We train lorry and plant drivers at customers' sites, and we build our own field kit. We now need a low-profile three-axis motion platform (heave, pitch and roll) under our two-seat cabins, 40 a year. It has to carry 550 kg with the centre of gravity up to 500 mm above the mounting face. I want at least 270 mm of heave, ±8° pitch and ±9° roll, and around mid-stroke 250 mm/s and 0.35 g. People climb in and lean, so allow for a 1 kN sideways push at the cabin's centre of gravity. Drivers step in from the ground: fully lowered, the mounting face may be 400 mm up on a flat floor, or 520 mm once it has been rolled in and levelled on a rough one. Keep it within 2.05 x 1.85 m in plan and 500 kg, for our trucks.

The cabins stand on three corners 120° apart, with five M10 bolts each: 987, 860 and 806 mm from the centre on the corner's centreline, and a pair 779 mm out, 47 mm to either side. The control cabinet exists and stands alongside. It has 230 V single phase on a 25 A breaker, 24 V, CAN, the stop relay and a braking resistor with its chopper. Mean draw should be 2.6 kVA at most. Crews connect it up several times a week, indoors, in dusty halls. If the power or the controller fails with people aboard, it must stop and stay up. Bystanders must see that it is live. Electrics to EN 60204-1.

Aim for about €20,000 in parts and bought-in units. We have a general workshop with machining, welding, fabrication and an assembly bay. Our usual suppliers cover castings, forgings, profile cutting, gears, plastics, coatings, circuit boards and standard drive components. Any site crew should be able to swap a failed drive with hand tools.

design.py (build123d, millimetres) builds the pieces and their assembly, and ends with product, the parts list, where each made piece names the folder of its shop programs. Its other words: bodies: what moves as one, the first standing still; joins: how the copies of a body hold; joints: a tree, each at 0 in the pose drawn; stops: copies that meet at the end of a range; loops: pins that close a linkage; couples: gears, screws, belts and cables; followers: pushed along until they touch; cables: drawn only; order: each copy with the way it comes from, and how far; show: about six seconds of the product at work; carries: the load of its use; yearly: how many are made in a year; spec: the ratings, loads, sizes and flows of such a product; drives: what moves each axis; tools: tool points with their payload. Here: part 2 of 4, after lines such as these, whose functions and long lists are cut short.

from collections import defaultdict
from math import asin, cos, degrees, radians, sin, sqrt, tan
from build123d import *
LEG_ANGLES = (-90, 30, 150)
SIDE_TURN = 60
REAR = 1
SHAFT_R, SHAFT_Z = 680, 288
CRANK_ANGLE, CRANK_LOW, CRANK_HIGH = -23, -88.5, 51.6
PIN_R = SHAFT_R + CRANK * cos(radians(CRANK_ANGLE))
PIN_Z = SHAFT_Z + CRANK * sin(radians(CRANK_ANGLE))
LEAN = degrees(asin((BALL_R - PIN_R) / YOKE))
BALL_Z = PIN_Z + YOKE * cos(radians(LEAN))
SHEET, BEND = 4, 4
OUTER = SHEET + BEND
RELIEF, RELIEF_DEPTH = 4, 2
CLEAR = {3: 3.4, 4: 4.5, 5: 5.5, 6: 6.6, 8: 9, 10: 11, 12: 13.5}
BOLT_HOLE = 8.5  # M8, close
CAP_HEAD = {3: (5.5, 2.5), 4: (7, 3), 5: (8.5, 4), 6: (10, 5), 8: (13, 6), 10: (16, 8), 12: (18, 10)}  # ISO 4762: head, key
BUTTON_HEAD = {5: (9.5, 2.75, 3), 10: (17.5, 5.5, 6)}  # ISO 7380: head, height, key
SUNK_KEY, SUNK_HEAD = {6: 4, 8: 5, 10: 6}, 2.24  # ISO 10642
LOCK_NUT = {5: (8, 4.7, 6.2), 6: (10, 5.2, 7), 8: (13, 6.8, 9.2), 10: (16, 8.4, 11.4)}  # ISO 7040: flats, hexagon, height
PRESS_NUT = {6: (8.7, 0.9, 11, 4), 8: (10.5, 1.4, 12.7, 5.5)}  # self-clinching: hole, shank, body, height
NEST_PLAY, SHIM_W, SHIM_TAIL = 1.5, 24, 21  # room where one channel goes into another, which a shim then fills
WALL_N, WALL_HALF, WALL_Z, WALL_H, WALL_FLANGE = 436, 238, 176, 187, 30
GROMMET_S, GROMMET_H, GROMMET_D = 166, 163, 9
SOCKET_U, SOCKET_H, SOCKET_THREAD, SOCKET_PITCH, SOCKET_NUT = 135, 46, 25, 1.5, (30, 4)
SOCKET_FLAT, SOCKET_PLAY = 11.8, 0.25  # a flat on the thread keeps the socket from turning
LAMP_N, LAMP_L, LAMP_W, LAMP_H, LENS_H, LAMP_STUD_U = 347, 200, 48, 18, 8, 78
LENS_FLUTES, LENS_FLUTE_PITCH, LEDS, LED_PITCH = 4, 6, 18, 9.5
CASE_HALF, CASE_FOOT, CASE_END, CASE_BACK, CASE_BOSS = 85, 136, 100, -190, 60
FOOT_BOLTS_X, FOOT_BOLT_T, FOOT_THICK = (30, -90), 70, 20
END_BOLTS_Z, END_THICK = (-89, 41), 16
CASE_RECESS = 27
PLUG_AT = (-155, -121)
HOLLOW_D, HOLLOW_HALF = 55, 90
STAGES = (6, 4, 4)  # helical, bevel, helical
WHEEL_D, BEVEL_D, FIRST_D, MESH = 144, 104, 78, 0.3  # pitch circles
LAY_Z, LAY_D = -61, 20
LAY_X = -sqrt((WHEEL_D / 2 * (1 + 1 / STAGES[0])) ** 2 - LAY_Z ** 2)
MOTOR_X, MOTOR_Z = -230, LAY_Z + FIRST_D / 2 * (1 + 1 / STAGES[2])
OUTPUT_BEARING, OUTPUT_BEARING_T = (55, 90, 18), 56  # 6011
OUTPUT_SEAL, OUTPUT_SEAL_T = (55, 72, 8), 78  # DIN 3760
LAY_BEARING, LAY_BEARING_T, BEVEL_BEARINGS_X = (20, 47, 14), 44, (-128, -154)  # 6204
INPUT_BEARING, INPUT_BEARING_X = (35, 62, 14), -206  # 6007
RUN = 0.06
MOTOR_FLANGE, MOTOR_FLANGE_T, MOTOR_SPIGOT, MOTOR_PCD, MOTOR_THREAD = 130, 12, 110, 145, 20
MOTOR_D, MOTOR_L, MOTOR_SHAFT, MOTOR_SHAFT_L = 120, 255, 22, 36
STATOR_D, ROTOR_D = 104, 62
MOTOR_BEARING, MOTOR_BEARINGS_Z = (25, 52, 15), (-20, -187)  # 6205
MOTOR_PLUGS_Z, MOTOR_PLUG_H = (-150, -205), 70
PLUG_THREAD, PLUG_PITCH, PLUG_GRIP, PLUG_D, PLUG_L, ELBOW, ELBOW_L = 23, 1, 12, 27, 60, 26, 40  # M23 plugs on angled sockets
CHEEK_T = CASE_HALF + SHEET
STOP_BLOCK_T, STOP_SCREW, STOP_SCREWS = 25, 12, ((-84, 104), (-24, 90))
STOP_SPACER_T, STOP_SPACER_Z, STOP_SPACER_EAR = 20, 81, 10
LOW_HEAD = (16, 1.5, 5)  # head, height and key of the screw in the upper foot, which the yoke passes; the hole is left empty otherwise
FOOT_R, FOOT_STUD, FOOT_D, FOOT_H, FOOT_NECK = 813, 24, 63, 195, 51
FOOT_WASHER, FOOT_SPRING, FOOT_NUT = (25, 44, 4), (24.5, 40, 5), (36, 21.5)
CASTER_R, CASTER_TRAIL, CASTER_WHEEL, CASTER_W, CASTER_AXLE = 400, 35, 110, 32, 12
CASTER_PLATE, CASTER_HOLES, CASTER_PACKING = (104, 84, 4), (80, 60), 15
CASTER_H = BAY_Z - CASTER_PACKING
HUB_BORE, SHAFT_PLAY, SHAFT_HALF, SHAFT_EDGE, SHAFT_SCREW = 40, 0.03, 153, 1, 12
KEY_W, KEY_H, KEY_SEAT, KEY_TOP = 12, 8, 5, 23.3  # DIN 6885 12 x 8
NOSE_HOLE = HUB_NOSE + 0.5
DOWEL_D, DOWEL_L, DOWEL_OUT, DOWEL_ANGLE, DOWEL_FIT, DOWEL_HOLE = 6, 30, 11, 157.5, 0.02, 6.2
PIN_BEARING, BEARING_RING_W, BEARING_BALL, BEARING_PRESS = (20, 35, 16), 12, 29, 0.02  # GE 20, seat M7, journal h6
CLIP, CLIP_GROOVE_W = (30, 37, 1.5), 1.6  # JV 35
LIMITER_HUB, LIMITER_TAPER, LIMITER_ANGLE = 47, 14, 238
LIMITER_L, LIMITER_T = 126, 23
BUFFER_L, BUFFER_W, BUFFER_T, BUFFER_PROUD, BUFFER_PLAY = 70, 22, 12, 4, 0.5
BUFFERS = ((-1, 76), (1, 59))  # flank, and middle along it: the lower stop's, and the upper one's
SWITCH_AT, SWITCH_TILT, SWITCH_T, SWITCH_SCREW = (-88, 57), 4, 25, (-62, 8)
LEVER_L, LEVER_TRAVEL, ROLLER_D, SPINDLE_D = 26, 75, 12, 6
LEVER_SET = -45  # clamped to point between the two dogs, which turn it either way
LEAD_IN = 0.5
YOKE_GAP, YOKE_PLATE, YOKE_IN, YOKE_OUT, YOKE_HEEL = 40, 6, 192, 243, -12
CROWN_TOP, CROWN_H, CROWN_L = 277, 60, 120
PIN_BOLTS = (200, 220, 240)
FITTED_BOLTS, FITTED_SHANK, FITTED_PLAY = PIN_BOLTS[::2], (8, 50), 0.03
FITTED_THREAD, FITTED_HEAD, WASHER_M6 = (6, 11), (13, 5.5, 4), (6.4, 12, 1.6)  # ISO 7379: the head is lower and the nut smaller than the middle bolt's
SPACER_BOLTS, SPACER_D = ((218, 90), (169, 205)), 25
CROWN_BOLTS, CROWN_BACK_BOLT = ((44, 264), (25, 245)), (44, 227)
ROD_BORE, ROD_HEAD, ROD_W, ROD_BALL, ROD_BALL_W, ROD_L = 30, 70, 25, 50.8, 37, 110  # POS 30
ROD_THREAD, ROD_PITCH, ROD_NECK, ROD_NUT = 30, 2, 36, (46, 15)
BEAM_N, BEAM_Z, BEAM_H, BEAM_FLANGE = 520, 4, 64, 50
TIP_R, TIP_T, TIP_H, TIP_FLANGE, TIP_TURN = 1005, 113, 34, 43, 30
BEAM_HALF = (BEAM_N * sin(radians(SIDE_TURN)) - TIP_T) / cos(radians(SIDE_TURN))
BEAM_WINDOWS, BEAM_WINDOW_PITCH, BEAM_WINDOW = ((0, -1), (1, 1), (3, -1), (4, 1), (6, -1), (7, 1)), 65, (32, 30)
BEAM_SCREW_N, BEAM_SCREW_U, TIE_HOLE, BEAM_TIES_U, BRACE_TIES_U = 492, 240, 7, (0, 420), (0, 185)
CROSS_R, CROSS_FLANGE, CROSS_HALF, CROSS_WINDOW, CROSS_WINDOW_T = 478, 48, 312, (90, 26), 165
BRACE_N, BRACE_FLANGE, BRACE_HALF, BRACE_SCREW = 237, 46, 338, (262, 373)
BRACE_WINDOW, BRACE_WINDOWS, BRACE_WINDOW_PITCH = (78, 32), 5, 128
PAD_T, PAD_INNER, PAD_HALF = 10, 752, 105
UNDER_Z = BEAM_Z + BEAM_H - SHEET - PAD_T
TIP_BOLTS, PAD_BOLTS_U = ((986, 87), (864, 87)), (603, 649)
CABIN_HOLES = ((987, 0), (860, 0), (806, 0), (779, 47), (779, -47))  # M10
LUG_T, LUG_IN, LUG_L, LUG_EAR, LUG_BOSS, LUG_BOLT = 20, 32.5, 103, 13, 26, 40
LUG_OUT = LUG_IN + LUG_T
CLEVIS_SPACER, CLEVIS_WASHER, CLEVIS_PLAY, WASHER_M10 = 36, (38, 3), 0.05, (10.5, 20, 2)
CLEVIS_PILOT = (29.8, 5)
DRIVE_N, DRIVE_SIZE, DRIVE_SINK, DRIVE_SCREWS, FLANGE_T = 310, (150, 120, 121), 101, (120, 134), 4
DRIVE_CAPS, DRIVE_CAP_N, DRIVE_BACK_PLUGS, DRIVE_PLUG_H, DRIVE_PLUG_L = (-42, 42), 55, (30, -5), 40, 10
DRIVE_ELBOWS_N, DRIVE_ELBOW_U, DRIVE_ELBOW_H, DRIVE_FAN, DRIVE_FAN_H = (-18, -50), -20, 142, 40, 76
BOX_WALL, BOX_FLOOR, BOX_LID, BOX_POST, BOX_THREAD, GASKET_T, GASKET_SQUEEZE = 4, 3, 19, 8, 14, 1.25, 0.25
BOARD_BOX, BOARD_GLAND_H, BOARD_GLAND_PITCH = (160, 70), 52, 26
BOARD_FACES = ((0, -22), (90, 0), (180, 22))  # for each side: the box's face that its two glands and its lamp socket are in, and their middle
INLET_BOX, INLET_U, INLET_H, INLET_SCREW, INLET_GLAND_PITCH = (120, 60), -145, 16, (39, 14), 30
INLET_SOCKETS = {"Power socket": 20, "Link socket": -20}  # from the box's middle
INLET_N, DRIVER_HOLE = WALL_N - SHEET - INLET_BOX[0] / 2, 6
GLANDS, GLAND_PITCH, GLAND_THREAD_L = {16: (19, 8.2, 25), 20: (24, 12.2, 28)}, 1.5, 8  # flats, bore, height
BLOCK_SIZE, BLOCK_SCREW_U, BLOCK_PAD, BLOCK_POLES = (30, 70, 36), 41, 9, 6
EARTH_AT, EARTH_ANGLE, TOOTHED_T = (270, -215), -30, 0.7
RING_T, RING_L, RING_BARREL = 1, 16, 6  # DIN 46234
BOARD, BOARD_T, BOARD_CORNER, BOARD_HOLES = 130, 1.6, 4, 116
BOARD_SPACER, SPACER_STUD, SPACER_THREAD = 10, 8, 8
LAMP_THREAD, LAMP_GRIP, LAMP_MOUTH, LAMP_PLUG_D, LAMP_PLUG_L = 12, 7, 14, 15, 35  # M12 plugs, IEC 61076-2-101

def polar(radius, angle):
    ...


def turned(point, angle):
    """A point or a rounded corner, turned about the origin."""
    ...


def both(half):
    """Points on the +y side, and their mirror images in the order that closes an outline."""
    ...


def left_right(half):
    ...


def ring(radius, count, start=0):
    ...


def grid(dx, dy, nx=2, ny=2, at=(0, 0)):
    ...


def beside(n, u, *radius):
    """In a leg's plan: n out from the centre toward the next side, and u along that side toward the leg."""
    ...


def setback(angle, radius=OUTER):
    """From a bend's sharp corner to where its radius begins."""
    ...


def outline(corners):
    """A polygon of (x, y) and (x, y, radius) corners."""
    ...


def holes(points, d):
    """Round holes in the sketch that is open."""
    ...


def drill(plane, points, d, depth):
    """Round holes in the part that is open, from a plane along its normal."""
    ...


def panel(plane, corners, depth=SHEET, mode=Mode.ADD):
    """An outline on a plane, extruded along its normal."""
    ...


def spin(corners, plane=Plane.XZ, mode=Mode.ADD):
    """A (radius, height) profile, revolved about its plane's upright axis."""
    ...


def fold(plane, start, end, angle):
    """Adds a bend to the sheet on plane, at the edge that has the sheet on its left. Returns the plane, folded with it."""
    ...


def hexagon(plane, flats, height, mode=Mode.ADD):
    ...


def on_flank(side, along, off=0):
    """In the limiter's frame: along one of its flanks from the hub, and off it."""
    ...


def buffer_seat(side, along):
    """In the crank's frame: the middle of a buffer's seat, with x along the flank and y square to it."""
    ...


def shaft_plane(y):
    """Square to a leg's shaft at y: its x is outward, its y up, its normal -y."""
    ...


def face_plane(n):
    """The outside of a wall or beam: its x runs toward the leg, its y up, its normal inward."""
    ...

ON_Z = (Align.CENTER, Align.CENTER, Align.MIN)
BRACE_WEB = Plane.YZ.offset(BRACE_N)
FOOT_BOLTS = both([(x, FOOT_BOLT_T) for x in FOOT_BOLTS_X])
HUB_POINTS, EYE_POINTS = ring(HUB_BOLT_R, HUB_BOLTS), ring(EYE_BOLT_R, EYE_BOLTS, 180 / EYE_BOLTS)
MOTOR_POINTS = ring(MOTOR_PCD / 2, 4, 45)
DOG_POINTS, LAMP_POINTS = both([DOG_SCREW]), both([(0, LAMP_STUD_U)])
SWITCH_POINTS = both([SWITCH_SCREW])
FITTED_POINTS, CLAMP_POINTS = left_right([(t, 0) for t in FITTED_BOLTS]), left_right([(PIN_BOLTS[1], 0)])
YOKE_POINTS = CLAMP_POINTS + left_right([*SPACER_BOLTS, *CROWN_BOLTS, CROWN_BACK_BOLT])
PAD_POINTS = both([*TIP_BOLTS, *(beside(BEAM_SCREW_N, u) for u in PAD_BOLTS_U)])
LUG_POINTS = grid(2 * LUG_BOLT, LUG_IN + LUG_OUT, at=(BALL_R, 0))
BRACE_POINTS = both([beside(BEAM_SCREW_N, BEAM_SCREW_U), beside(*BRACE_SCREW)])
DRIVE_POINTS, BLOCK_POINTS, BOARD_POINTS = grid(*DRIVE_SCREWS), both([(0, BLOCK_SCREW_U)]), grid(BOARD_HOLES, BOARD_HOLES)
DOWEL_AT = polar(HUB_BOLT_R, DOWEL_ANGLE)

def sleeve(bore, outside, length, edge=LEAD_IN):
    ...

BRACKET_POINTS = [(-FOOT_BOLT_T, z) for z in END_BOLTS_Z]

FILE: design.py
def make_limiter_arm(thickness=LIMITER_T, drilled=True):
    """Each flank has a seat for a buffer; the lower stop carries the load if the brake is released.
    It fills the room of the hub's nuts, so the screws are tapped into it"""
    chord, bar = 18, 26
    with BuildPart() as arm:
        with BuildSketch():
            Circle(LIMITER_HUB)
            reach = (LIMITER_L - on_flank(1, 0)[0]) / cos(radians(LIMITER_TAPER))
            add(outline([turned(p, LIMITER_ANGLE) for p in both([on_flank(1, 0), (*on_flank(1, reach), 3)])]))
            add(outline([turned(p, LIMITER_ANGLE) for p in both([(*on_flank(1, LIMITER_HUB, -chord), 5), (*on_flank(1, reach - bar, -chord), 5)])]), mode=Mode.SUBTRACT)
            with Locations(*[buffer_seat(*buffer) for buffer in BUFFERS]):
                Rectangle(BUFFER_L + BUFFER_PLAY, BUFFER_T, align=(Align.CENTER, Align.MIN), mode=Mode.SUBTRACT)
            holes([(0, 0)], NOSE_HOLE)
            if drilled:
                holes(HUB_POINTS, 8)
                holes([DOWEL_AT], DOWEL_HOLE)
        extrude(amount=thickness)
    return arm.part


# ---------------------------------------------------------------- yoke

def make_yoke_plate():
    ear, crown_low, shoulder = PIN_BOLTS[-1] + 10, CROWN_TOP - CROWN_H - 2, CROWN_TOP - 6
    half = [(YOKE_IN - 2, YOKE_HEEL, 6), (ear, YOKE_HEEL, 8), (ear, 12, 8), (YOKE_OUT, 21, 10), (YOKE_OUT, 172, 55), (129, shoulder, 60), (90, shoulder, 10), (81, CROWN_TOP, 10)]
    arch = [(88, crown_low, 20), (118, crown_low + 5, 30), (YOKE_IN, 156, 45), (YOKE_IN, 18, 20)]
    with BuildPart() as plate:
        with BuildSketch():
            add(outline([*half, *((-x, y, r) for x, y, r in reversed(half)), *((-x, y, r) for x, y, r in reversed(arch)), *arch]))
            holes(YOKE_POINTS, BOLT_HOLE)
            holes(FITTED_POINTS, FITTED_SHANK[0])
        extrude(amount=YOKE_PLATE)
    return plate.part


YOKE_SPACER = (BOLT_HOLE, SPACER_D, YOKE_GAP)
CROWN_HOLES = [(t, v - CROWN_TOP) for t, v in left_right([*CROWN_BOLTS, CROWN_BACK_BOLT])]


def make_yoke_spacer():
    return sleeve(*YOKE_SPACER)


def make_crown_block():
    """Tapped M30 x 2 for the rod end; y = 0 is its top."""
    with BuildPart() as block:
        with BuildSketch():
            Rectangle(CROWN_L, CROWN_H, align=(Align.CENTER, Align.MAX))
            holes(CROWN_HOLES, BOLT_HOLE)
        extrude(amount=YOKE_GAP / 2, both=True)
        drill(Plane.XZ, [(0, 0)], ROD_THREAD, CROWN_H)
    return block.part


# ---------------------------------------------------------------- top frame

def channel(face, half, height, flange_corners):
    """A web with a flange at its top and bottom; the corners give half a flange, from the web's outside."""
    panel(face, [(-half, OUTER), (half, OUTER), (half, height - OUTER), (-half, height - OUTER)])
    panel(fold(face, (-half, OUTER), (half, OUTER), 90), left_right([(x, 2 * OUTER - w, *r) for x, w, *r in flange_corners]))
    panel(fold(face, (half, height - OUTER), (-half, height - OUTER), 90), left_right([(x, height - 2 * OUTER + w, *r) for x, w, *r in flange_corners]))


def make_top_beam():
    """A channel whose ends turn out along the legs, between the corner plates."""
    face, low, high = face_plane(BEAM_N), OUTER, BEAM_H - OUTER
    kink = BEAM_HALF - setback(TIP_TURN, BEND)
    left, right = kink - RELIEF_DEPTH, kink + RELIEF_DEPTH
    end = kink + TIP_R - beside(BEAM_N, BEAM_HALF)[0] - setback(TIP_TURN, BEND)
    notch_low, notch_high = low + RELIEF_DEPTH, high - RELIEF_DEPTH
    with BuildPart() as beam:
        panel(face, [(left, notch_low), (kink, notch_low), (kink, notch_high), (left, notch_high)])
        tip = fold(face, (kink, notch_low), (kink, notch_high), -TIP_TURN)
        panel(tip, [(kink, notch_low), (right, notch_low), (kink + 77, BEAM_H - TIP_H, 10), (end - 9, BEAM_H - TIP_H), (end, BEAM_H - TIP_H + 7), (end, high), (right, high),
                    (right, notch_high), (kink, notch_high)])
        panel(fold(tip, (end, high), (right, high), 90), [(right, high), (end, high), (end, high + TIP_FLANGE - OUTER, 3), (right, high + TIP_FLANGE - OUTER, 3)])
        drill(Plane.XY.offset(BEAM_H), [turned(p, -SIDE_TURN) for p in TIP_BOLTS], CLEAR[8], -SHEET)
        mirror(about=Plane.XZ)
        channel(face, left, BEAM_H, [(left, OUTER), (left, BEAM_FLANGE, 3)])
        (w, h), middle = BEAM_WINDOW, BEAM_H / 2
        for k, way in left_right(BEAM_WINDOWS):
            x, base = k * BEAM_WINDOW_PITCH, middle - way * (h / 2 - 2)
            panel(face, [(x - w / 2, base, 3), (x + w / 2, base, 3), (x, base + way * h, 3)], mode=Mode.SUBTRACT)
        drill(Plane.XY, both([(BEAM_SCREW_N, BEAM_SCREW_U)]), CLEAR[10], BEAM_H)
        drill(Plane.XY.offset(BEAM_H), both([(BEAM_SCREW_N, u) for u in PAD_BOLTS_U]), CLEAR[8], -SHEET)
        drill(Plane.XY.offset(BEAM_H), both([(BEAM_SCREW_N, u) for u in BEAM_TIES_U]), TIE_HOLE, -SHEET)
    return beam.part


def make_cross_brace():
    """Lies inside two beams, behind a corner."""
    face, height = face_plane(CROSS_R), BEAM_H - 2 * SHEET - NEST_PLAY
    with BuildPart() as brace:
        channel(face, CROSS_HALF, height, [(CROSS_HALF, OUTER), (CROSS_HALF + (CROSS_FLANGE - OUTER) * tan(radians(TIP_TURN)), CROSS_FLANGE, 4)])
        with BuildSketch(face):
            with Locations(*left_right([(CROSS_WINDOW_T, height / 2)])):
                RectangleRounded(*CROSS_WINDOW, 5)
        extrude(amount=SHEET, mode=Mode.SUBTRACT)
        drill(Plane.XY, BRACE_POINTS, CLEAR[10], height)
    return brace.part


def make_inner_brace():
    """Its flanges reach over and under two cross braces."""
    face, reach = BRACE_WEB, BRACE_SCREW[1] + 30
    with BuildPart() as brace:
        channel(face, BRACE_HALF, BEAM_H, [(BRACE_HALF, OUTER), (BRACE_HALF, OUTER + RELIEF_DEPTH), (reach, OUTER + RELIEF_DEPTH, 4), (reach - 21, BRACE_FLANGE, 4)])
        with BuildSketch(face):
            with Locations(*grid(BRACE_WINDOW_PITCH, 0, BRACE_WINDOWS, 1, at=(0, BEAM_H / 2))):
                RectangleRounded(*BRACE_WINDOW, 5)
        extrude(amount=SHEET, mode=Mode.SUBTRACT)
        drill(Plane.XY, both([BRACE_SCREW]), CLEAR[10], BEAM_H)
        drill(Plane.XY.offset(BEAM_H), both([(BRACE_SCREW[0], u) for u in BRACE_TIES_U]), TIE_HOLE, -SHEET)
    return brace.part


def make_brace_shim():
    """Slid in over a cross brace once the channels are nested, and picked from 1, 1.5 and 2 thick to suit the gap"""
    with BuildPart() as shim:
        with BuildSketch():
            add(outline(both([(SHIM_TAIL, SHIM_W / 2, 2), (-SHIM_W / 2, SHIM_W / 2, 8)])))
            holes([(0, 0)], CLEAR[10])
        extrude(amount=NEST_PLAY)
    return shim.part


def pad_outline(inset):
    n, half = BEAM_N - 5 - inset, PAD_HALF - inset / 2
    kink = (half - n * sin(radians(SIDE_TURN))) / -cos(radians(SIDE_TURN))
    return outline(both([(TIP_R, TIP_BOLTS[0][1] + 2, 3), (TIP_R - 15, half, 3), beside(n, kink, 10), beside(n, 592, 4), (PAD_INNER, 130, 4)]))


def make_corner_pad():
    """The cabin is bolted to its five M10 holes."""
    with BuildPart() as pad:
        with BuildSketch():
            add(pad_outline(0))
            holes(CABIN_HOLES, 10)
        extrude(amount=PAD_T)
        for points, d in ((PAD_POINTS, 8), (LUG_POINTS, 10)):
            with Locations(*[(x, y, PAD_T) for x, y in points]):
                CounterSinkHole(CLEAR[d] / 2, SUNK_HEAD * d / 2, counter_sink_angle=90)
    return pad.part


def make_corner_filler():
    with BuildPart() as filler:
        with BuildSketch():
            add(outline(both([(TIP_R, 56, 2), (830, 56, 10), (PAD_INNER, 100, 3)])))
            holes([*LUG_POINTS, *CABIN_HOLES], CLEAR[10])
        extrude(amount=SHEET)
    return filler.part


def make_under_plate():
    with BuildPart() as plate:
        with BuildSketch():
            add(pad_outline(4))
            holes([*LUG_POINTS, *CABIN_HOLES], CLEAR[10])
            holes(PAD_POINTS, CLEAR[8])
        extrude(amount=PAD_T)
    return plate.part


def make_clevis_lug(drilled=True):
    with BuildPart() as lug:
        with BuildSketch():
            add(outline(left_right([(LUG_BOSS, -LUG_BOSS, 20), (LUG_BOSS, LUG_EAR, 3), (LUG_L / 2, LUG_EAR, 1), (LUG_L / 2, UNDER_Z)])))
            holes([(0, 0)], ROD_BORE)
        extrude(amount=LUG_T)
        if drilled:
            chamfer([e for e in lug.edges() if e.is_closed], LEAD_IN)
            drill(Plane.XZ.offset(-UNDER_Z), left_right([(LUG_BOLT, LUG_T / 2)]), CLEAR[10], UNDER_Z - LUG_EAR)
    return lug.part


CLEVIS_PIN = (WASHER_M10[0], ROD_BORE - CLEVIS_PLAY, 2 * (LUG_OUT - CLEVIS_PILOT[1] - 1), 1)
BALL_SPACER = (ROD_BORE + 0.1, CLEVIS_SPACER, LUG_IN - ROD_BALL_W / 2, 0.3)


def make_clevis_pin():
    return sleeve(*CLEVIS_PIN)


def make_ball_spacer():
    return sleeve(*BALL_SPACER)


def make_clevis_washer():
    """Its pilot enters the lug's eye and makes it stiff enough for the screw's 22 kN, which clamp lugs, spacers and ball."""
    bore, pilot, rim, (_, depth), top, edge = WASHER_M10[0] / 2, CLEVIS_PILOT[0] / 2, CLEVIS_WASHER[0] / 2, CLEVIS_PILOT, CLEVIS_WASHER[1], LEAD_IN
    with BuildPart() as washer:
        spin([(bore, -depth), (pilot - edge, -depth), (pilot, edge - depth), (pilot, 0), (rim, 0), (rim, top - edge), (rim - edge, top), (bore, top)])
    return washer.part


def make_interface_board():
    """Shares out 24 V, safe torque off and the CAN bus, passes on the limit switches and drives the lamps"""
    with BuildPart() as board:
        with BuildSketch():
            RectangleRounded(BOARD, BOARD, BOARD_CORNER)
            holes(BOARD_POINTS, 3.2)
        extrude(amount=BOARD_T)
    return board.part


# ---------------------------------------------------------------- bought gearbox; its teeth are left off

def make_gearbox_case():
    body, pocket, room = CASE_HALF - 3, 55, LAY_BEARING_T
    wall, foot, seat = CASE_END - 12, -CASE_FOOT + FOOT_THICK, CASE_END - END_THICK
    with BuildPart() as case:
        panel(shaft_plane(body), [(78, -CASE_FOOT + 3), (wall, -118), (wall, 66), (70, 85, 25), (20, 92, 200), (-42, 88, 60), (-82, 65, 30), (CASE_BACK, 64, 6), (CASE_BACK, -CASE_FOOT + 3, 6)], 2 * body)
        with BuildSketch(Plane.YZ):
            with Locations((0, 90 - 400)):
                Circle(400)
        extrude(amount=-CASE_BACK, both=True, mode=Mode.INTERSECT)
        with BuildPart() as side:
            panel(shaft_plane(CASE_HALF), [(-128, -CASE_FOOT), (80, -CASE_FOOT), (CASE_END, -114), (CASE_END, -60), (wall - 10, -60), (wall - 10, foot), (-128, foot)], 40)
            panel(shaft_plane(CASE_HALF), [(CASE_END, 14), (CASE_END, 72), (86, 82), (12, 82), (12, 70), (wall - 10, 14)], 40)
            chamfer(side.edges().group_by(Axis.Y)[-1], BEND)
            panel(Plane.YZ.offset(wall), [(45, -60), (body - 2, -60), (body - 2, 14), (45, 14), (55, 2), (55, -48)], 8)
            panel(Plane.YZ.offset(wall), [(24, -48), (36, -58), (50, -46), (50, 0), (36, 13), (24, 2)], 3)
            panel(Plane.YZ.offset(wall), [(12, 38, 2), (40, 38, 2), (40, 63, 2), (12, 63, 2)], 2)
            panel(Plane.YZ.offset(wall), [(18, -114, 2), (40, -114, 2), (40, -94, 2), (18, -94, 2)], 2)
            panel(shaft_plane(CASE_HALF + 2), [(*p, 8) for p in ring(CASE_BOSS / cos(radians(22.5)), 8, 22.5)], 8)
            mirror(about=Plane.XZ)
        with BuildPart(mode=Mode.SUBTRACT):
            panel(shaft_plane(CASE_HALF), [(10, 95), (10, 79), (-30, 78), (-75, 58), (CASE_BACK, 58), (CASE_BACK, 95)], CASE_RECESS)
            panel(shaft_plane(CASE_HALF), [(seat, 22, 4), (seat, 64, 4), (40, 64, 4), (62, 36, 4), (62, 22, 4)], CASE_HALF - pocket)
            panel(shaft_plane(CASE_HALF), [(seat, foot + 2), (seat, -67, 2), (6, -67, 4), (6, foot), (seat - 4, foot)], CASE_HALF - pocket)
            panel(shaft_plane(CASE_HALF), [(-62, foot), (-62, -90, 4), (-116, -90, 4), (-116, foot)], CASE_HALF - pocket)
            mirror(about=Plane.XZ)
        panel(Plane.YZ.offset(MOTOR_X), [(y, MOTOR_Z + z, 14) for y, z in ring(MOTOR_FLANGE / sqrt(2), 4, 45)], CASE_BACK - MOTOR_X)
        plugs = (Plane((wall, -12, -74), z_dir=(1, 0, 0)), Plane((58, 13, 84), z_dir=(0, 0, 1)), *(Plane((PLUG_AT[0], s * body, PLUG_AT[1]), z_dir=(0, s, 0)) for s in (1, -1)))
        for plug in plugs:
            with Locations(plug):
                Cylinder(8, 8)
            hexagon(plug.offset(1), 6, 3, Mode.SUBTRACT)
        # Oil room, bearing seats and bores
        panel(shaft_plane(room), [(78, -120, 20), (78, 77, 60), (-50, 77, 40), (-113, 20, 30), (-113, -120, 20)], 2 * room, Mode.SUBTRACT)
        panel(Plane.YZ.offset(-180), [(-46, -107, 44), (46, -107, 44), (46, 24, 30), (-46, 24, 30)], 25, Mode.SUBTRACT)
        drill(shaft_plane(OUTPUT_BEARING_T + OUTPUT_BEARING[2]), [(0, 0)], OUTPUT_BEARING[1], 2 * (OUTPUT_BEARING_T + OUTPUT_BEARING[2]))
        drill(shaft_plane(HOLLOW_HALF), [(0, 0)], OUTPUT_SEAL[1], 2 * HOLLOW_HALF)
        drill(shaft_plane(room + LAY_BEARING[2]), [(LAY_X, LAY_Z)], LAY_BEARING[1], 2 * (room + LAY_BEARING[2]))
        drill(Plane.YZ.offset(-156), [(0, LAY_Z)], LAY_BEARING[1], 44)
        drill(Plane.YZ.offset(MOTOR_X), [(0, MOTOR_Z)], INPUT_BEARING[1], 52)
        drill(Plane.YZ.offset(MOTOR_X), [(0, MOTOR_Z)], MOTOR_SPIGOT, 5)
        drill(Plane.YZ.offset(MOTOR_X), [(y, MOTOR_Z + z) for y, z in MOTOR_POINTS], 8, MOTOR_THREAD)
        drill(Plane.XY.offset(-CASE_FOOT), FOOT_BOLTS, CLEAR[10], FOOT_THICK)
        drill(Plane.YZ.offset(seat), left_right([(FOOT_BOLT_T, z) for z in END_BOLTS_Z]), CLEAR[10], END_THICK)
    return case.part


def make_output_wheel():
    bore, hollow, rim = HUB_BORE / 2, HOLLOW_D / 2, WHEEL_D / 2 - MESH
    with BuildPart() as wheel:
        spin([(bore + 1, -HOLLOW_HALF), (hollow, -HOLLOW_HALF), (hollow, -OUTPUT_BEARING_T), (hollow + 3, -OUTPUT_BEARING_T), (hollow + 3, 4), (42, 4), (44, 12), (58, 12), (60, 4), (rim, 4), (rim, 38),
              (60, 38), (58, 30), (44, 30), (42, 38), (hollow + 3, 38), (hollow + 3, OUTPUT_BEARING_T), (hollow, OUTPUT_BEARING_T), (hollow, HOLLOW_HALF), (bore + 1, HOLLOW_HALF),
              (bore, HOLLOW_HALF - 1), (bore, 1 - HOLLOW_HALF)])
        panel(Plane.XY.offset(-HOLLOW_HALF), both([(0, KEY_W / 2), (KEY_TOP, KEY_W / 2)]), 2 * HOLLOW_HALF, Mode.SUBTRACT)
    return wheel.part


def make_bevel_wheel_shaft():
    shaft, end, pinion, rim, cone = LAY_D / 2, LAY_BEARING_T + LAY_BEARING[2] - 1, WHEEL_D / 2 / STAGES[0], BEVEL_D / 2, 1 / STAGES[1]
    with BuildPart() as part:
        spin([(0, -end), (shaft, -end), (shaft, -LAY_BEARING_T), (shaft + 3, -LAY_BEARING_T), (shaft + 3, -34), (22, -34), (26, -26), (rim - 3, -26), (rim, -rim * cone - MESH),
              (36, -36 * cone - MESH), (32, -16), (pinion, -16), (pinion, LAY_BEARING_T), (shaft, LAY_BEARING_T), (shaft, end), (0, end)])
    return part.part


def make_bevel_pinion_shaft():
    shaft, heel, cone = LAY_D / 2, BEVEL_D / 2, 1 / STAGES[1]
    shoulder = BEVEL_BEARINGS_X[0] + LAY_BEARING[2]
    with BuildPart() as part:
        spin([(0, LAY_X - 36), (36 * cone, LAY_X - 36), (heel * cone, LAY_X - heel), (shaft + 2, shoulder), (shaft, shoulder), (shaft, BEVEL_BEARINGS_X[1]), (shaft + 3, BEVEL_BEARINGS_X[1]),
              (shaft + 3, -158), (FIRST_D / 2 - MESH, -158), (FIRST_D / 2 - MESH, -176), (0, -176)])
    return part.part


MOTOR_KEY = (6, MOTOR_SHAFT / 2 + 2.5)  # DIN 6885, 6 x 6


def make_input_pinion():
    sleeve_r, pinion = INPUT_BEARING[0] / 2, FIRST_D / 2 / STAGES[2]
    with BuildPart() as part:
        spin([(0, -157), (pinion, -157), (pinion, -182), (sleeve_r, -182), (sleeve_r, MOTOR_X + 6), (MOTOR_SHAFT / 2, MOTOR_X + 6), (MOTOR_SHAFT / 2, MOTOR_X + MOTOR_SHAFT_L + 2), (0, MOTOR_X + MOTOR_SHAFT_L + 2)])
        panel(Plane.XY.offset(MOTOR_X), both([(0, MOTOR_KEY[0] / 2), (MOTOR_KEY[1] + 0.3, MOTOR_KEY[0] / 2)]), MOTOR_SHAFT_L, Mode.SUBTRACT)
    return part.part


def make_shaft_seal(bore, outside, width):
    """Its lip is drawn into the shaft, and opens toward the oil"""
    shaft, rim, squeeze = bore / 2, outside / 2, 0.5
    with BuildPart() as seal:
        spin([(rim, 0), (rim, width), (shaft + 0.5, width), (shaft + 1, 4), (shaft - squeeze, 2), (shaft + 0.5, 1), (shaft + 3, 1), (shaft + 3, width - 2), (rim - 2, width - 2), (rim - 2, 0)])
    return seal.part


def make_unit_ring(bore, outside, width):
    """A ball bearing inside a bought unit"""
    a, b = (bore + RUN) / 2, outside / 2
    near, far = a + (b - a) * 0.3, a + (b - a) * 0.7
    with BuildPart() as part:
        spin([(a, 0), (near, 0), (near, 1), (far, 1), (far, 0), (b, 0), (b, width), (far, width), (far, width - 1), (near, width - 1), (near, width), (a, width)])
    return part.part


# ---------------------------------------------------------------- bought servo motor

MOTOR_ELBOWS = [Plane((0, MOTOR_PLUG_H, z), (0, 1, 0), (1, 0, 0)) for z in MOTOR_PLUGS_Z]


def elbow(plane):
    """Adds an angled M23 socket, its foot toward the plane's -x and its mouth along the normal."""
    with Locations(plane * Pos(-3, 0)):
        Box(ELBOW + 6, ELBOW, ELBOW)
    with Locations(plane):
        Cylinder(PLUG_THREAD / 2, ELBOW_L, align=ON_Z)

def make_motor_housing():
    body, room, seat = MOTOR_D / 2, STATOR_D / 2, MOTOR_BEARING[1] / 2
    front, back = MOTOR_BEARINGS_Z[0] + MOTOR_BEARING[2], MOTOR_BEARINGS_Z[1]
    ribs = [p for z in range(-30, -130, -10) for p in ((body - 3, z), (body + 2, z - 1), (body + 2, z - 4), (body - 3, z - 5))]
    with BuildPart() as housing:
        panel(Plane.XY, [(*p, 14) for p in ring(MOTOR_FLANGE / sqrt(2), 4, 45)], -MOTOR_FLANGE_T)
        spin([(0, 4), (MOTOR_SPIGOT / 2 - 1, 4), (MOTOR_SPIGOT / 2, 3), (MOTOR_SPIGOT / 2, -MOTOR_FLANGE_T), (body - 3, -MOTOR_FLANGE_T), *ribs, (body, -135), (body, -222), (body - 4, -226), (42, -226),
              (42, -MOTOR_L, 6), (0, -MOTOR_L)])
        for plane in MOTOR_ELBOWS:
            elbow(plane)
        spin([(0, 4), (13, 4), (13, front), (seat, front), (seat, -22), (room, -22), (room, -170), (seat, -170), (seat, back), (20, back), (20, -190), (room, -190), (room, -222), (38, -222),
              (38, 3 - MOTOR_L), (0, 3 - MOTOR_L)], mode=Mode.SUBTRACT)
        drill(Plane.XY, MOTOR_POINTS, CLEAR[8], -MOTOR_FLANGE_T)
    return housing.part


def make_motor_stator():
    bore, stack = ROTOR_D / 2 + 0.6, STATOR_D / 2
    with BuildPart() as stator:
        spin([(bore, -45), (bore + 3, -45), (bore + 3, -28, 5), (stack - 4, -28, 5), (stack - 4, -45), (stack, -45), (stack, -147), (stack - 4, -147), (stack - 4, -164, 5), (bore + 3, -164, 5),
              (bore + 3, -147), (bore, -147)])
    return stator.part


def make_motor_rotor():
    end, journal, front, back = MOTOR_SHAFT / 2, MOTOR_BEARING[0] / 2, MOTOR_BEARINGS_Z[0], MOTOR_BEARINGS_Z[1] + MOTOR_BEARING[2]
    with BuildPart() as rotor:
        spin([(0, MOTOR_SHAFT_L), (end - 1, MOTOR_SHAFT_L), (end, MOTOR_SHAFT_L - 1), (end, 4), (journal, 4), (journal, front), (16, front), (16, -45), (ROTOR_D / 2, -45), (ROTOR_D / 2, -147),
              (16, -147), (16, back), (journal, back), (journal, -211), (42, -211), (42, -215), (journal, -215), (journal, -222), (5, -222), (5, -244), (0, -244)])
        panel(Plane.XY.offset(8), both([(0, MOTOR_KEY[0] / 2), (MOTOR_KEY[1], MOTOR_KEY[0] / 2)]), MOTOR_SHAFT_L - 11)
    return rotor.part


def make_motor_brake():
    """Magnet body and pressure plate, either side of the rotor's friction disc."""
    with BuildPart() as brake:
        spin([(15, -190), (STATOR_D / 2, -190), (STATOR_D / 2, -221), (15, -221), (15, -215.2), (44, -215.2), (44, -210.8), (15, -210.8)])
    return brake.part


def make_motor_encoder():
    with BuildPart() as encoder:
        spin([(5.1, -226), (38, -226), (38, -229), (28, -229), (28, -249), (0, -249), (0, -245), (5.1, -245)])
    return encoder.part


# ---------------------------------------------------------------- other bought parts

def make_rod_end():
    """The ball's centre is the origin, its bore lies along z and the shank points to -y."""
    with BuildPart() as rod:
        spin([(0, -ROD_W / 2), (ROD_HEAD / 2 - 2, -ROD_W / 2), (ROD_HEAD / 2, 2 - ROD_W / 2), (ROD_HEAD / 2, ROD_W / 2 - 2), (ROD_HEAD / 2 - 2, ROD_W / 2), (0, ROD_W / 2)])
        spin([(0, -ROD_L), (ROD_THREAD / 2 - 1.5, -ROD_L), (ROD_THREAD / 2, 1.5 - ROD_L), (ROD_THREAD / 2, -ROD_NECK), (ROD_W / 2 - 1, -30), (0, -30)], Plane.XY)
        Sphere((ROD_BALL + RUN) / 2, mode=Mode.SUBTRACT)
    return rod.part


def make_rod_end_ball():
    with BuildPart() as ball:
        Sphere(ROD_BALL / 2)
        Box(ROD_HEAD, ROD_HEAD, ROD_BALL_W, mode=Mode.INTERSECT)
        Hole(ROD_BORE / 2)
    return ball.part


def make_levelling_foot():
    pad, stud = FOOT_D / 2, FOOT_STUD / 2
    with BuildPart() as foot:
        spin([(0, 0), (pad - 1, 0), (pad, 1), (pad, 11), (pad - 3, 12), (pad - 3, 15), (pad, 16), (pad, 29, 2), (17, 36), (stud, 36), (stud, FOOT_H - 2), (stud - 2, FOOT_H), (0, FOOT_H)])
        hexagon(Plane.XY.offset(FOOT_NECK), FOOT_NUT[0], -17)
    return foot.part


RACE_Z = CASTER_H - CASTER_PLATE[2] - 10


def make_caster_plate():
    with BuildPart() as plate:
        with BuildSketch(Plane.XY.offset(CASTER_H)):
            RectangleRounded(*CASTER_PLATE[:2], 10)
            holes(grid(*CASTER_HOLES), CLEAR[8])
        extrude(amount=-CASTER_PLATE[2])
        spin([(0, RACE_Z + 10), (32, RACE_Z + 10), (35, RACE_Z), (8, RACE_Z), (8, RACE_Z - 10.1), (14, RACE_Z - 10.1), (14, RACE_Z - 14), (0, RACE_Z - 14)])
    return plate.part


def make_caster_fork():
    axle, leg, top = (-CASTER_TRAIL, CASTER_WHEEL / 2), CASTER_W / 2 + 8, RACE_Z - 0.05
    with BuildPart() as fork:
        panel(shaft_plane(leg), [(axle[0] - 20, axle[1] - 15, 12), (axle[0] + 12, axle[1] - 15, 12), (26, top - 30, 40), (26, top - 5), (-26, top - 5)], 4)
        mirror(about=Plane.XZ)
        spin([(8.05, top), (36, top), (36, top - 10), (8.05, top - 10)])
        bolt = Plane((axle[0], leg, axle[1]), (1, 0, 0), (0, 1, 0))
        with Locations(bolt.offset(-2 * leg - 17)):
            Cylinder(CASTER_AXLE / 2, 2 * leg + 17, align=ON_Z)
        hexagon(bolt, 22, 8)
        hexagon(bolt.offset(-2 * leg), 19, -12)
    return fork.part


def make_caster_hub():
    bore, rim, half = (CASTER_AXLE + RUN) / 2, CASTER_WHEEL / 2 - 6, CASTER_W / 2
    with BuildPart() as hub:
        profile = [(bore, half + 3.9), (16, half + 3.9), (17, 5), (rim - 7, 5), (rim - 5, half), (rim, half)]
        spin(both(profile))
        for angle in (30, 150, 270):
            panel(Plane.XY.offset(2 - half), [turned(p, angle) for p in both([(14, 2), (rim - 3, 2)])], CASTER_W - 4)
    return hub.part


def make_caster_tread():
    with BuildPart() as tread:
        spin(both([(CASTER_WHEEL / 2 - 6, CASTER_W / 2), (CASTER_WHEEL / 2, CASTER_W / 2, 3)]))
    return tread.part


SWITCH_TAIL, SWITCH_CABLE_H = -88, 14


def make_switch_body():
    """The lever's pivot is the origin, and z = 0 lies on the cheek."""
    with BuildPart() as switch:
        panel(Plane.XY, both([(-12, 8), (-17, 15, 2), (-70, 15, 2)]), SWITCH_T)
        panel(Plane.XY.offset(SWITCH_T), both([(-35, 10, 1), (-57, 10, 1)]), -1, Mode.SUBTRACT)
        drill(Plane.XY.offset(SWITCH_T), [(-19, 0)], 5, -2)
        ribs = [p for x in range(0, 9, 3) for p in ((5, x), (6.5, x + 0.5), (6.5, x + 2), (5, x + 2.5))]
        spin([(0, 0), *ribs, (5, 20), (0, 20)], Plane((SWITCH_TAIL, 0, SWITCH_CABLE_H), (0, 1, 0), (0, 0, -1)))
        hexagon(Plane((-78, 0, SWITCH_CABLE_H), z_dir=(1, 0, 0)), 15, 8)
        drill(Plane.XY, SWITCH_POINTS, CLEAR[4], SWITCH_T)
    return switch.part


def make_switch_head():
    with BuildPart() as head:
        panel(Plane.XY.offset(3), both([(11, 9, 2), (-12, 9)]), SWITCH_T - 5)
        drill(Plane.XY.offset(8), [(0, 0)], SPINDLE_D + RUN, SWITCH_T)
    return head.part


LEVER_Z = SWITCH_T + 9


def make_switch_spindle():
    with BuildPart() as spindle:
        spin([(0, 8.1), (SPINDLE_D / 2, 8.1), (SPINDLE_D / 2, LEVER_Z + 3.1), (4.5, LEVER_Z + 3.1), (4.5, LEVER_Z + 6, 1), (0, LEVER_Z + 6)])
    return spindle.part


def make_switch_lever():
    roller = polar(LEVER_L, -LEVER_SET)
    with BuildPart() as lever:
        with BuildSketch(Plane.XY.offset(LEVER_Z)):
            SlotCenterPoint(polar(LEVER_L / 2, -LEVER_SET), roller, 10)
            holes([(0, 0)], SPINDLE_D + RUN)
        extrude(amount=3)
        with Locations((*roller, SWITCH_T + 1)):
            Cylinder(ROLLER_D / 2, LEVER_Z - SWITCH_T - 1, align=ON_Z)
    return lever.part


LAMP_LEAD, LAMP_STUD_L, LAMP_STUD_ROOT, LENS_SEAT = -18, 25, 12, 3


def lens_outline():
    return outline(both([((LAMP_W - 18) / 2, LAMP_L / 2 - 9, 6), ((18 - LAMP_W) / 2, LAMP_L / 2 - 9, 6)]))


def make_lamp_housing():
    with BuildPart() as lamp:
        with BuildSketch():
            RectangleRounded(LAMP_W, LAMP_L, 14)
        extrude(amount=LAMP_H, taper=12)
        fillet(lamp.edges().group_by(Axis.Z)[-1], 4)
        extrude(Plane.XY.offset(LAMP_H - LENS_SEAT) * lens_outline(), amount=LENS_SEAT, mode=Mode.SUBTRACT)
        drill(Plane.XY, LAMP_POINTS, 5.1, LAMP_STUD_ROOT)
    return lamp.part


def make_lamp_stud():
    with BuildPart() as stud:
        spin([*shank(5, LAMP_STUD_L), (0, 0)])
    return stud.part


def make_lamp_lens():
    with BuildPart() as lens:
        extrude(Plane.XY.offset(LAMP_H - LENS_SEAT) * lens_outline(), amount=LENS_SEAT + LENS_H)
        fillet(lens.edges().group_by(Axis.Z)[-1], 4)
        with Locations(*[(x, 0, LAMP_H + LENS_H) for x, _ in grid(LENS_FLUTE_PITCH, 0, LENS_FLUTES, 1)]):
            Box(2, LAMP_L, 1.6, mode=Mode.SUBTRACT)
        for side in (1, -1):
            drill(Plane.YZ.offset(side * (LAMP_W - 18) / 2), grid(LED_PITCH, 0, LEDS, 1, at=(0, LAMP_H + 2)), 3, -side)
    return lens.part


DRIVE_OUTLINE = [(*p, 8) for p in both([(DRIVE_SIZE[0] / 2, DRIVE_SIZE[1] / 2), (-DRIVE_SIZE[0] / 2, DRIVE_SIZE[1] / 2)])]


def make_drive_body():
    depth, width, _ = DRIVE_SIZE
    with BuildPart() as sink:
        with BuildSketch():
            RectangleRounded(depth, DRIVE_SCREWS[1] + 14, 3)
            holes(DRIVE_POINTS, CLEAR[5])
        extrude(amount=FLANGE_T)
        panel(Plane.XY, DRIVE_OUTLINE, DRIVE_SINK)
        with Locations(*[(0, y, z) for y, z in grid(width, 9, 2, 5, at=(0, 36))]):
            Box(depth, 30, 5, mode=Mode.SUBTRACT)
        with Locations(*[(-depth / 2, y, DRIVE_PLUG_H) for y in DRIVE_BACK_PLUGS]):
            Box(2 * DRIVE_PLUG_L, 26, 16)
        fan = Plane((-depth / 2, 0, DRIVE_FAN_H), (0, 1, 0), (-1, 0, 0))
        panel(fan, [(*p, 4) for p in ring(DRIVE_FAN / sqrt(2), 4, 45)], DRIVE_PLUG_L)
        drill(fan.offset(DRIVE_PLUG_L), ring(DRIVE_FAN / 3, 8), 8, -3)
    return sink.part


DRIVE_ELBOWS = [Plane((n, DRIVE_ELBOW_U, DRIVE_ELBOW_H), (0, 0, 1), (0, -1, 0)) for n in DRIVE_ELBOWS_N]


def make_drive_cover():
    height = DRIVE_SIZE[2]
    with BuildPart() as cover:
        panel(Plane.XY.offset(DRIVE_SINK), DRIVE_OUTLINE, height - DRIVE_SINK)
        chamfer(cover.edges().group_by(Axis.Z)[-1], 2)
        with Locations((-15, 0, height)):
            Box(100, 100, 3, align=ON_Z)
        for y in DRIVE_CAPS:
            hexagon(Plane((DRIVE_CAP_N, y, height)), 22, DRIVE_PLUG_L)
        for plane in DRIVE_ELBOWS:
            elbow(plane)
    return cover.part


def make_plug():
    """An M23 cable plug with its cord grip; z = 0 lies on the socket's mouth."""
    nut, body = PLUG_D / 2, PLUG_D / 2 - 2
    with BuildPart() as plug:
        spin([(0, 0), (PLUG_THREAD / 2, 0), (PLUG_THREAD / 2, -PLUG_GRIP), (nut, -PLUG_GRIP), (nut, 6), (body, 8), (body, PLUG_L - PLUG_GRIP, 3), (0, PLUG_L - PLUG_GRIP)])
    return plug.part


def box_posts(width):
    return grid(width - 2 * BOX_POST, width - 2 * BOX_POST)


def box_shell(width, height):
    """An open box with a post in each corner; its draft is left off"""
    with BuildPart() as shell:
        with BuildSketch():
            RectangleRounded(width, width, 6)
        extrude(amount=height)
        with BuildSketch(Plane.XY.offset(BOX_FLOOR)):
            Rectangle(width - 2 * BOX_WALL, width - 2 * BOX_WALL)
            holes(box_posts(width), 2 * BOX_POST - 2)
        extrude(amount=height, mode=Mode.SUBTRACT)
    return shell.part


def box_side(width, angle, u, h):
    """On the outside of a box, with the normal pointing out."""
    return Plane((*turned((width / 2, u), angle), h), (0, 0, 1), (*polar(1, angle), 0))


# Switch, drive and lamp of each side, then the cabinet's lead; the three drives, then the earth wire
BOARD_GLANDS = [box_side(BOARD_BOX[0], angle, middle + k * BOARD_GLAND_PITCH, BOARD_GLAND_H) for angle, middle in BOARD_FACES for k in (-1, 0, 1)]
BOARD_GLANDS += [box_side(BOARD_BOX[0], BOARD_FACES[REAR][0], 2 * BOARD_GLAND_PITCH, BOARD_GLAND_H)]
LAMP_SOCKETS = BOARD_GLANDS[2::3]
MAINS_GLANDS = [box_side(INLET_BOX[0], 180, k * INLET_GLAND_PITCH, SOCKET_H - INLET_H) for k in (-1, 0, 1)]
EARTH_GLAND = box_side(INLET_BOX[0], -90, 0, SOCKET_H - INLET_H)


def enclosure(width, height, glands):
    with BuildPart() as box:
        add(box_shell(width, height))
        drill(Plane.XY.offset(height), box_posts(width), 4, -BOX_THREAD)
        for plane, d in glands:
            drill(plane, [(0, 0)], d, -BOX_WALL)
    return box.part


BOARD_ENTRIES = [(plane, 16) for plane in BOARD_GLANDS]
INLET_ENTRIES = [*((plane, 20) for plane in MAINS_GLANDS), (EARTH_GLAND, 16)]


def make_board_box():
    """The board's spacers pass through its bottom and hold it to the floor."""
    with BuildPart() as box:
        add(enclosure(*BOARD_BOX, BOARD_ENTRIES))
        drill(Plane.XY, BOARD_POINTS, CLEAR[3], BOX_FLOOR)
    return box.part


def make_inlet_box():
    """Hangs on the rear wall, and shuts in the terminal block and the backs of the power and link sockets."""
    back = Plane.YZ.offset(INLET_BOX[0] / 2)
    with BuildPart() as box:
        add(enclosure(*INLET_BOX, INLET_ENTRIES))
        Box(BLOCK_SIZE[0], 2 * BLOCK_SCREW_U + 12, BLOCK_PAD, align=ON_Z)
        drill(Plane.XY.offset(BLOCK_PAD), BLOCK_POINTS, 4, 1.5 - BLOCK_PAD)
        drill(back, [(u, SOCKET_H - INLET_H) for u in INLET_SOCKETS.values()], SOCKET_THREAD + 2 * SOCKET_PLAY, -BOX_WALL)
        drill(back, left_right([INLET_SCREW]), CLEAR[5], -BOX_WALL)
    return box.part


def make_box_lid(width):
    """z = 0 is its top."""
    with BuildPart() as lid:
        add(box_shell(width, BOX_LID))
        drill(Plane.XY, box_posts(width), CLEAR[4], BOX_LID)
    return lid.part


def make_box_gasket(width):
    """Drawn with its free thickness."""
    with BuildPart() as gasket:
        extrude(make_box_lid(width).faces().sort_by(Axis.Z)[-1].moved(Pos(0, 0, -BOX_LID)), amount=GASKET_T)
    return gasket.part


def make_gland(d):
    """Its seal, which closes on the cable, is left off"""
    flats, bore, height = GLANDS[d]
    with BuildPart() as gland:
        spin([(0, -GLAND_THREAD_L), (d / 2, -GLAND_THREAD_L), (d / 2, height - 6), (bore / 2 + 2, height), (0, height)])
        hexagon(Plane.XY, flats, 4)
        hexagon(Plane.XY.offset(7), flats, height - 13)
        Hole(bore / 2)
    return gland.part


def make_stop_buffer():
    with BuildPart() as buffer:
        Box(BUFFER_L, BUFFER_T, BUFFER_W, align=(Align.CENTER, Align.MIN, Align.MAX))
    return buffer.part


def make_ring_terminal():
    with BuildPart() as terminal:
        with BuildSketch():
            Circle(5.5)
            Rectangle(RING_L, 4, align=(Align.MIN, Align.CENTER))
            holes([(0, 0)], 6.5)
        extrude(amount=RING_T)
        with Locations(Plane((RING_L, 0, 3), z_dir=(-1, 0, 0))):
            Cylinder(3, RING_BARREL, align=ON_Z)
    return terminal.part


def make_terminal_block():
    with BuildPart() as block:
        with BuildSketch():
            RectangleRounded(BLOCK_SIZE[0], 2 * BLOCK_SCREW_U + 12, 3)
            holes(BLOCK_POINTS, CLEAR[4])
        extrude(amount=FLANGE_T)
        Box(*BLOCK_SIZE, align=ON_Z)
        drill(Plane.XY.offset(BLOCK_SIZE[2]), grid(BLOCK_SIZE[0] / 2, BLOCK_SIZE[1] / BLOCK_POLES, 2, BLOCK_POLES), 7, -4)
    return block.part


SOCKET_BACK, SOCKET_THREAD_L = 22, 14


def make_socket():
    """An M23 panel socket with a keyed mouth; z = 0 lies on the wall."""
    thread = SOCKET_THREAD / 2
    with BuildPart() as socket:
        spin([(0, -SOCKET_BACK), (9, -SOCKET_BACK), (10, -SOCKET_THREAD_L), (thread, -SOCKET_THREAD_L), (thread, 0), (11.5, 0), (11.5, 24), (9.5, 24), (9.5, 10), (0, 10)])
        with Locations((0, SOCKET_FLAT)):
            Box(SOCKET_THREAD, 2, SOCKET_THREAD_L, align=(Align.CENTER, Align.MIN, Align.MAX), mode=Mode.SUBTRACT)
        hexagon(Plane.XY, 30, 6)
        panel(Plane.XY.offset(10), both([(8, 1), (10, 1)]), 12)
    return socket.part


def make_link_socket():
    """The female half: an insulator fills its mouth, and the contacts lie 6 deep in holes of 3, out of a finger's reach."""
    with BuildPart() as socket:
        add(make_socket())
        spin([(0, 10), (7.5, 10), (7.5, 23), (0, 23)])
        drill(Plane.XY.offset(23), ring(4.5, 3), 3, -6)
    return socket.part


def make_lamp_socket():
    """An M12 panel socket in a gland's thread; z = 0 lies on the box."""
    with BuildPart() as socket:
        spin([(0, -GLAND_THREAD_L), (8, -GLAND_THREAD_L), (8, 0), (LAMP_PLUG_D / 2, 0), (LAMP_PLUG_D / 2, LAMP_MOUTH), (0, LAMP_MOUTH)])
        hexagon(Plane.XY, GLANDS[16][0], 4)
        drill(Plane.XY.offset(LAMP_MOUTH), [(0, 0)], LAMP_THREAD, -LAMP_GRIP - 1)
    return socket.part


def make_lamp_plug():
    """z = 0 lies on the socket's mouth."""
    nut = LAMP_PLUG_D / 2
    with BuildPart() as plug:
        spin([*shank(LAMP_THREAD, LAMP_GRIP), (nut, 0), (nut, 12), (nut - 1, 13), (nut - 1, LAMP_PLUG_L - 10), (4, LAMP_PLUG_L), (0, LAMP_PLUG_L)])
    return plug.part


def make_grommet():
    seat, grip = GROMMET_D / 2, 2 * SHEET
    with BuildPart() as grommet:
        spin([(2.1, -2), (seat + 1.5, -2), (seat + 1.5, 0), (seat, 0), (seat, grip), (seat + 1, grip), (seat, grip + 2), (2.1, grip + 2)])
    return grommet.part


def make_board_spacer():
    with BuildPart() as spacer:
        hexagon(Plane.XY, 5.5, BOARD_SPACER)
        with Locations((0, 0, -SPACER_STUD)):
            Cylinder(1.5, SPACER_STUD, align=ON_Z)
        drill(Plane.XY.offset(BOARD_SPACER), [(0, 0)], 3, -SPACER_THREAD)
    return spacer.part


def make_key(length, round_ends):
    with BuildPart() as key:
        with BuildSketch():
            (SlotOverall if round_ends else Rectangle)(length, KEY_W)
        extrude(amount=KEY_H)
    return key.part


def make_bearing_inner_ring():
    with BuildPart() as ball:
        Sphere(BEARING_BALL / 2)
        Box(BEARING_BALL + 1, BEARING_BALL + 1, PIN_BEARING[2], mode=Mode.INTERSECT)
        Hole(PIN_BEARING[0] / 2)
    return ball.part


def make_bearing_outer_ring():
    """With its liner and seals"""
    with BuildPart() as race:
        Cylinder(PIN_BEARING[1] / 2, BEARING_RING_W)
        chamfer(race.edges().filter_by(GeomType.CIRCLE), LEAD_IN)
        Sphere((BEARING_BALL + RUN) / 2, mode=Mode.SUBTRACT)
    return race.part


def make_retaining_ring():
    with BuildPart() as clip:
        add(make_washer(*CLIP))
        panel(Plane.XY, both([(0, 1), (CLIP[1], 8)]), CLIP[2], Mode.SUBTRACT)
    return clip.part


def make_dowel():
    radius, edge = DOWEL_D / 2, DOWEL_D / 10
    with BuildPart() as dowel:
        spin([(0, 0), (radius - edge, 0), (radius, edge), (radius, DOWEL_L - edge), (radius - edge, DOWEL_L), (0, DOWEL_L)])
    return dowel.part


def shank(d, length, top=0):
    return [(0, -length), (d / 2 - 0.4, -length), (d / 2, 0.4 - length), (d / 2, top)]


def make_cap_screw(d, length):
    head, key = CAP_HEAD[d]
    with BuildPart() as screw:
        spin([*shank(d, length), (head / 2, 0), (head / 2, 0.9 * d), (head / 2 - 0.09 * d, d), (0, d)])
        hexagon(Plane.XY.offset(d), key, -0.55 * d, Mode.SUBTRACT)
    return screw.part


def make_low_screw(d, length):
    head, height, key = LOW_HEAD
    with BuildPart() as screw:
        spin([*shank(d, length), (head / 2, 0), (head / 2, height), (0, height)])
        hexagon(Plane.XY.offset(height), key, -0.4 * d, Mode.SUBTRACT)
    return screw.part


def make_fitted_screw():
    (d, length), (thread_d, thread_l), (head, height, key) = FITTED_SHANK, FITTED_THREAD, FITTED_HEAD
    shoulder = (d - FITTED_PLAY) / 2
    with BuildPart() as screw:
        spin([*shank(thread_d, length + thread_l, -length), (shoulder - 0.2, -length), (shoulder, 0.2 - length), (shoulder, 0), (head / 2, 0), (head / 2, height - 0.6),
              (head / 2 - 0.6, height), (0, height)])
        hexagon(Plane.XY.offset(height), key, -0.6 * height, Mode.SUBTRACT)
    return screw.part


def make_button_screw(d, length):
    head, height, key = BUTTON_HEAD[d]
    with BuildPart() as screw:
        spin([*shank(d, length), (head / 2, 0), (head / 2, 0.15 * height), (0.4 * head, 0.7 * height, 0.25 * head), (0.22 * head, height), (0, height)])
        hexagon(Plane.XY.offset(height), key, -0.6 * height, Mode.SUBTRACT)
    return screw.part


def make_sunk_screw(d, length):
    head = SUNK_HEAD * d
    with BuildPart() as screw:
        spin([*shank(d, length, (d - head) / 2), (head / 2, 0), (0, 0)])
        hexagon(Plane.XY, SUNK_KEY[d], -0.44 * d, Mode.SUBTRACT)
    return screw.part


def make_hex_bolt(d, length):
    with BuildPart() as bolt:
        spin([*shank(d, length), (0, 0)])
        hexagon(Plane.XY, LOCK_NUT[d][0], 0.64 * d)
    return bolt.part


def make_nut(d, flats, height, collar=0):
    edge, corner = 0.06 * flats, flats / sqrt(3) + 0.1
    with BuildPart() as nut:
        hexagon(Plane.XY, flats, height)
        spin([(0, 0), (flats / 2 - 0.1, 0), (corner, edge), (corner, height - edge), (flats / 2 - 0.1, height), (0, height)], mode=Mode.INTERSECT)
        if collar:
            spin([(0, height), (0.47 * flats, height), (0.4 * flats, collar), (0, collar)])
        Hole(d / 2)
    return nut.part


def make_lock_nut(d):
    return make_nut(d, *LOCK_NUT[d])


def make_press_nut(d):
    hole, neck, body, height = PRESS_NUT[d]
    with BuildPart() as nut:
        spin([(d / 2, -neck), (hole / 2, -neck), (hole / 2, 0), (body / 2, 0), (body / 2, height), (d / 2, height)])
    return nut.part


def make_washer(bore, outside, thickness):
    with BuildPart() as washer:
        Cylinder(outside / 2, thickness, align=ON_Z)
        Hole(bore / 2)
    return washer.part


# ---------------------------------------------------------------- where each copy stands, and the order of assembly

places, bodies, joins = defaultdict(list), defaultdict(list), []
FLIP = Rot(180, 0, 0)
LEGS = [Rot(0, 0, a) for a in LEG_ANGLES]
SIDES = [Rot(0, 0, a + SIDE_TURN) for a in LEG_ANGLES]
DRIVES = [leg * Pos(SHAFT_R, 0, SHAFT_Z) for leg in LEGS]
CRANKS = [drive * Rot(0, -CRANK_ANGLE, 0) for drive in DRIVES]
YOKES = [leg * Pos(PIN_R, 0, PIN_Z) * Rot(0, LEAN, 0) * Plane.YZ.location for leg in LEGS]
SWITCHES = [drive * Pos(SWITCH_AT[0], CHEEK_T, SWITCH_AT[1]) * Rot(0, -SWITCH_TILT, 0) * Rot(-90, 0, 0) for drive in DRIVES]
MOTORS = [drive * Pos(MOTOR_X, 0, MOTOR_Z) * Plane.YZ.location for drive in DRIVES]
CASTERS = [leg * Pos(CASTER_R, 0, 0) for leg in LEGS]
SERVOS = [side * Pos(DRIVE_N, 0, WALL_Z) for side in SIDES]
EARTH = SIDES[REAR] * Pos(*EARTH_AT, WALL_Z)
TERMINAL = EARTH * Pos(0, 0, TOOTHED_T) * Rot(0, 0, EARTH_ANGLE)
INLET = SIDES[REAR] * Pos(INLET_N, INLET_U, WALL_Z + INLET_H)
CENTRE = Pos(0, 0, WALL_Z)
TOP = Pos(0, 0, BALL_Z)


def point(frame, *at):
    return [round(v, 3) for v in (frame * Pos(*at)).position]


def way(frame, *along):
    """A direction of a frame, its z if none is named."""
    return [round(v, 6) for v in ((frame * Pos(*(along or (0, 0, 1)))).position - frame.position).normalized()]


def at(frame, points, z=0, down=False):
    """Places at points of a frame, facing along its z, or against it."""
    return [frame * Pos(x, y, z) * (FLIP if down else Location()) for x, y in points]


def outward(frame, side, t=0):
    """On one side of a leg, t from its middle, with z pointing away from it."""
    return frame * Pos(0, side * t, 0) * Rot(-90 * side, 0, 0)


def fit(piece, spots, body="base"):
    """Places copies of a piece on a body, and returns their names."""
    names = []
    for spot in spots if isinstance(spots, list) else [spots]:
        places[piece].append(spot)
        names.append(f"{piece}-{len(places[piece])}")
    bodies[body] += names
    return names


def step(names, direction, travel=150):
    return {"put": names, "from": direction, "travel": travel}


def hooked(piece, spots, body, *path):
    """A step with several straight moves, from the copies' place outward."""
    return {"put": fit(piece, spots, body), "path": [[round(v * length, 3) for v in direction] for direction, length in path]}


def put(piece, spots, body="base", direction=None, travel=150):
    """A step of assembly: the copies come along their own z, unless a direction is given."""
    return step(fit(piece, spots, body), direction or way(spots[0] if isinstance(spots, list) else spots), travel)


def bolted(screw, nut, heads, grip, body="base"):
    """Two steps: screws through a grip, and their nuts."""
    return [put(screw, heads, body), put(nut, [head * Pos(0, 0, -grip) * FLIP for head in heads], body, travel=20)]


def press_nuts(d, sheet, spots):
    """Self-clinching nuts, pressed into the sheet that an earlier step has put."""
    nuts = put(f"Press nut M{d}", spots, travel=12)
    joins.extend([nut, sheet["put"][0], "press"] for nut in nuts["put"])  # no press fit: the sheet flows into the nut's knurl and undercut
    return nuts


def group(name, steps, direction, travel):
    return [{"group": name, "steps": steps}, step(["@" + name], direction, travel)]


UP, DOWN = [0, 0, 1], [0, 0, -1]


def stop_steps(drive):
    """The spacer between the cheeks, and the upper stop's bracket."""
    (x, z), end_face = STOP_SCREWS[0], drive * Pos(CASE_END, 0, 0) * Plane.YZ.location
    return [put("Stop spacer", drive * Plane.YZ.offset(x - STOP_SPACER_T / 2).location, direction=UP),
            put("Screw M12x50", outward(drive * Pos(x, 0, z), -1, CHEEK_T + STOP_BLOCK_T)), put("Screw M8x25", outward(drive * Pos(x, 0, STOP_SPACER_Z), 1, CHEEK_T)),
            put("Stop bracket", drive, direction=way(drive, 0, -1, 0)), put("Screw M10x35", at(end_face, BRACKET_POINTS[:1], SHEET)), put("Low screw M10x30", at(end_face, BRACKET_POINTS[1:]))]
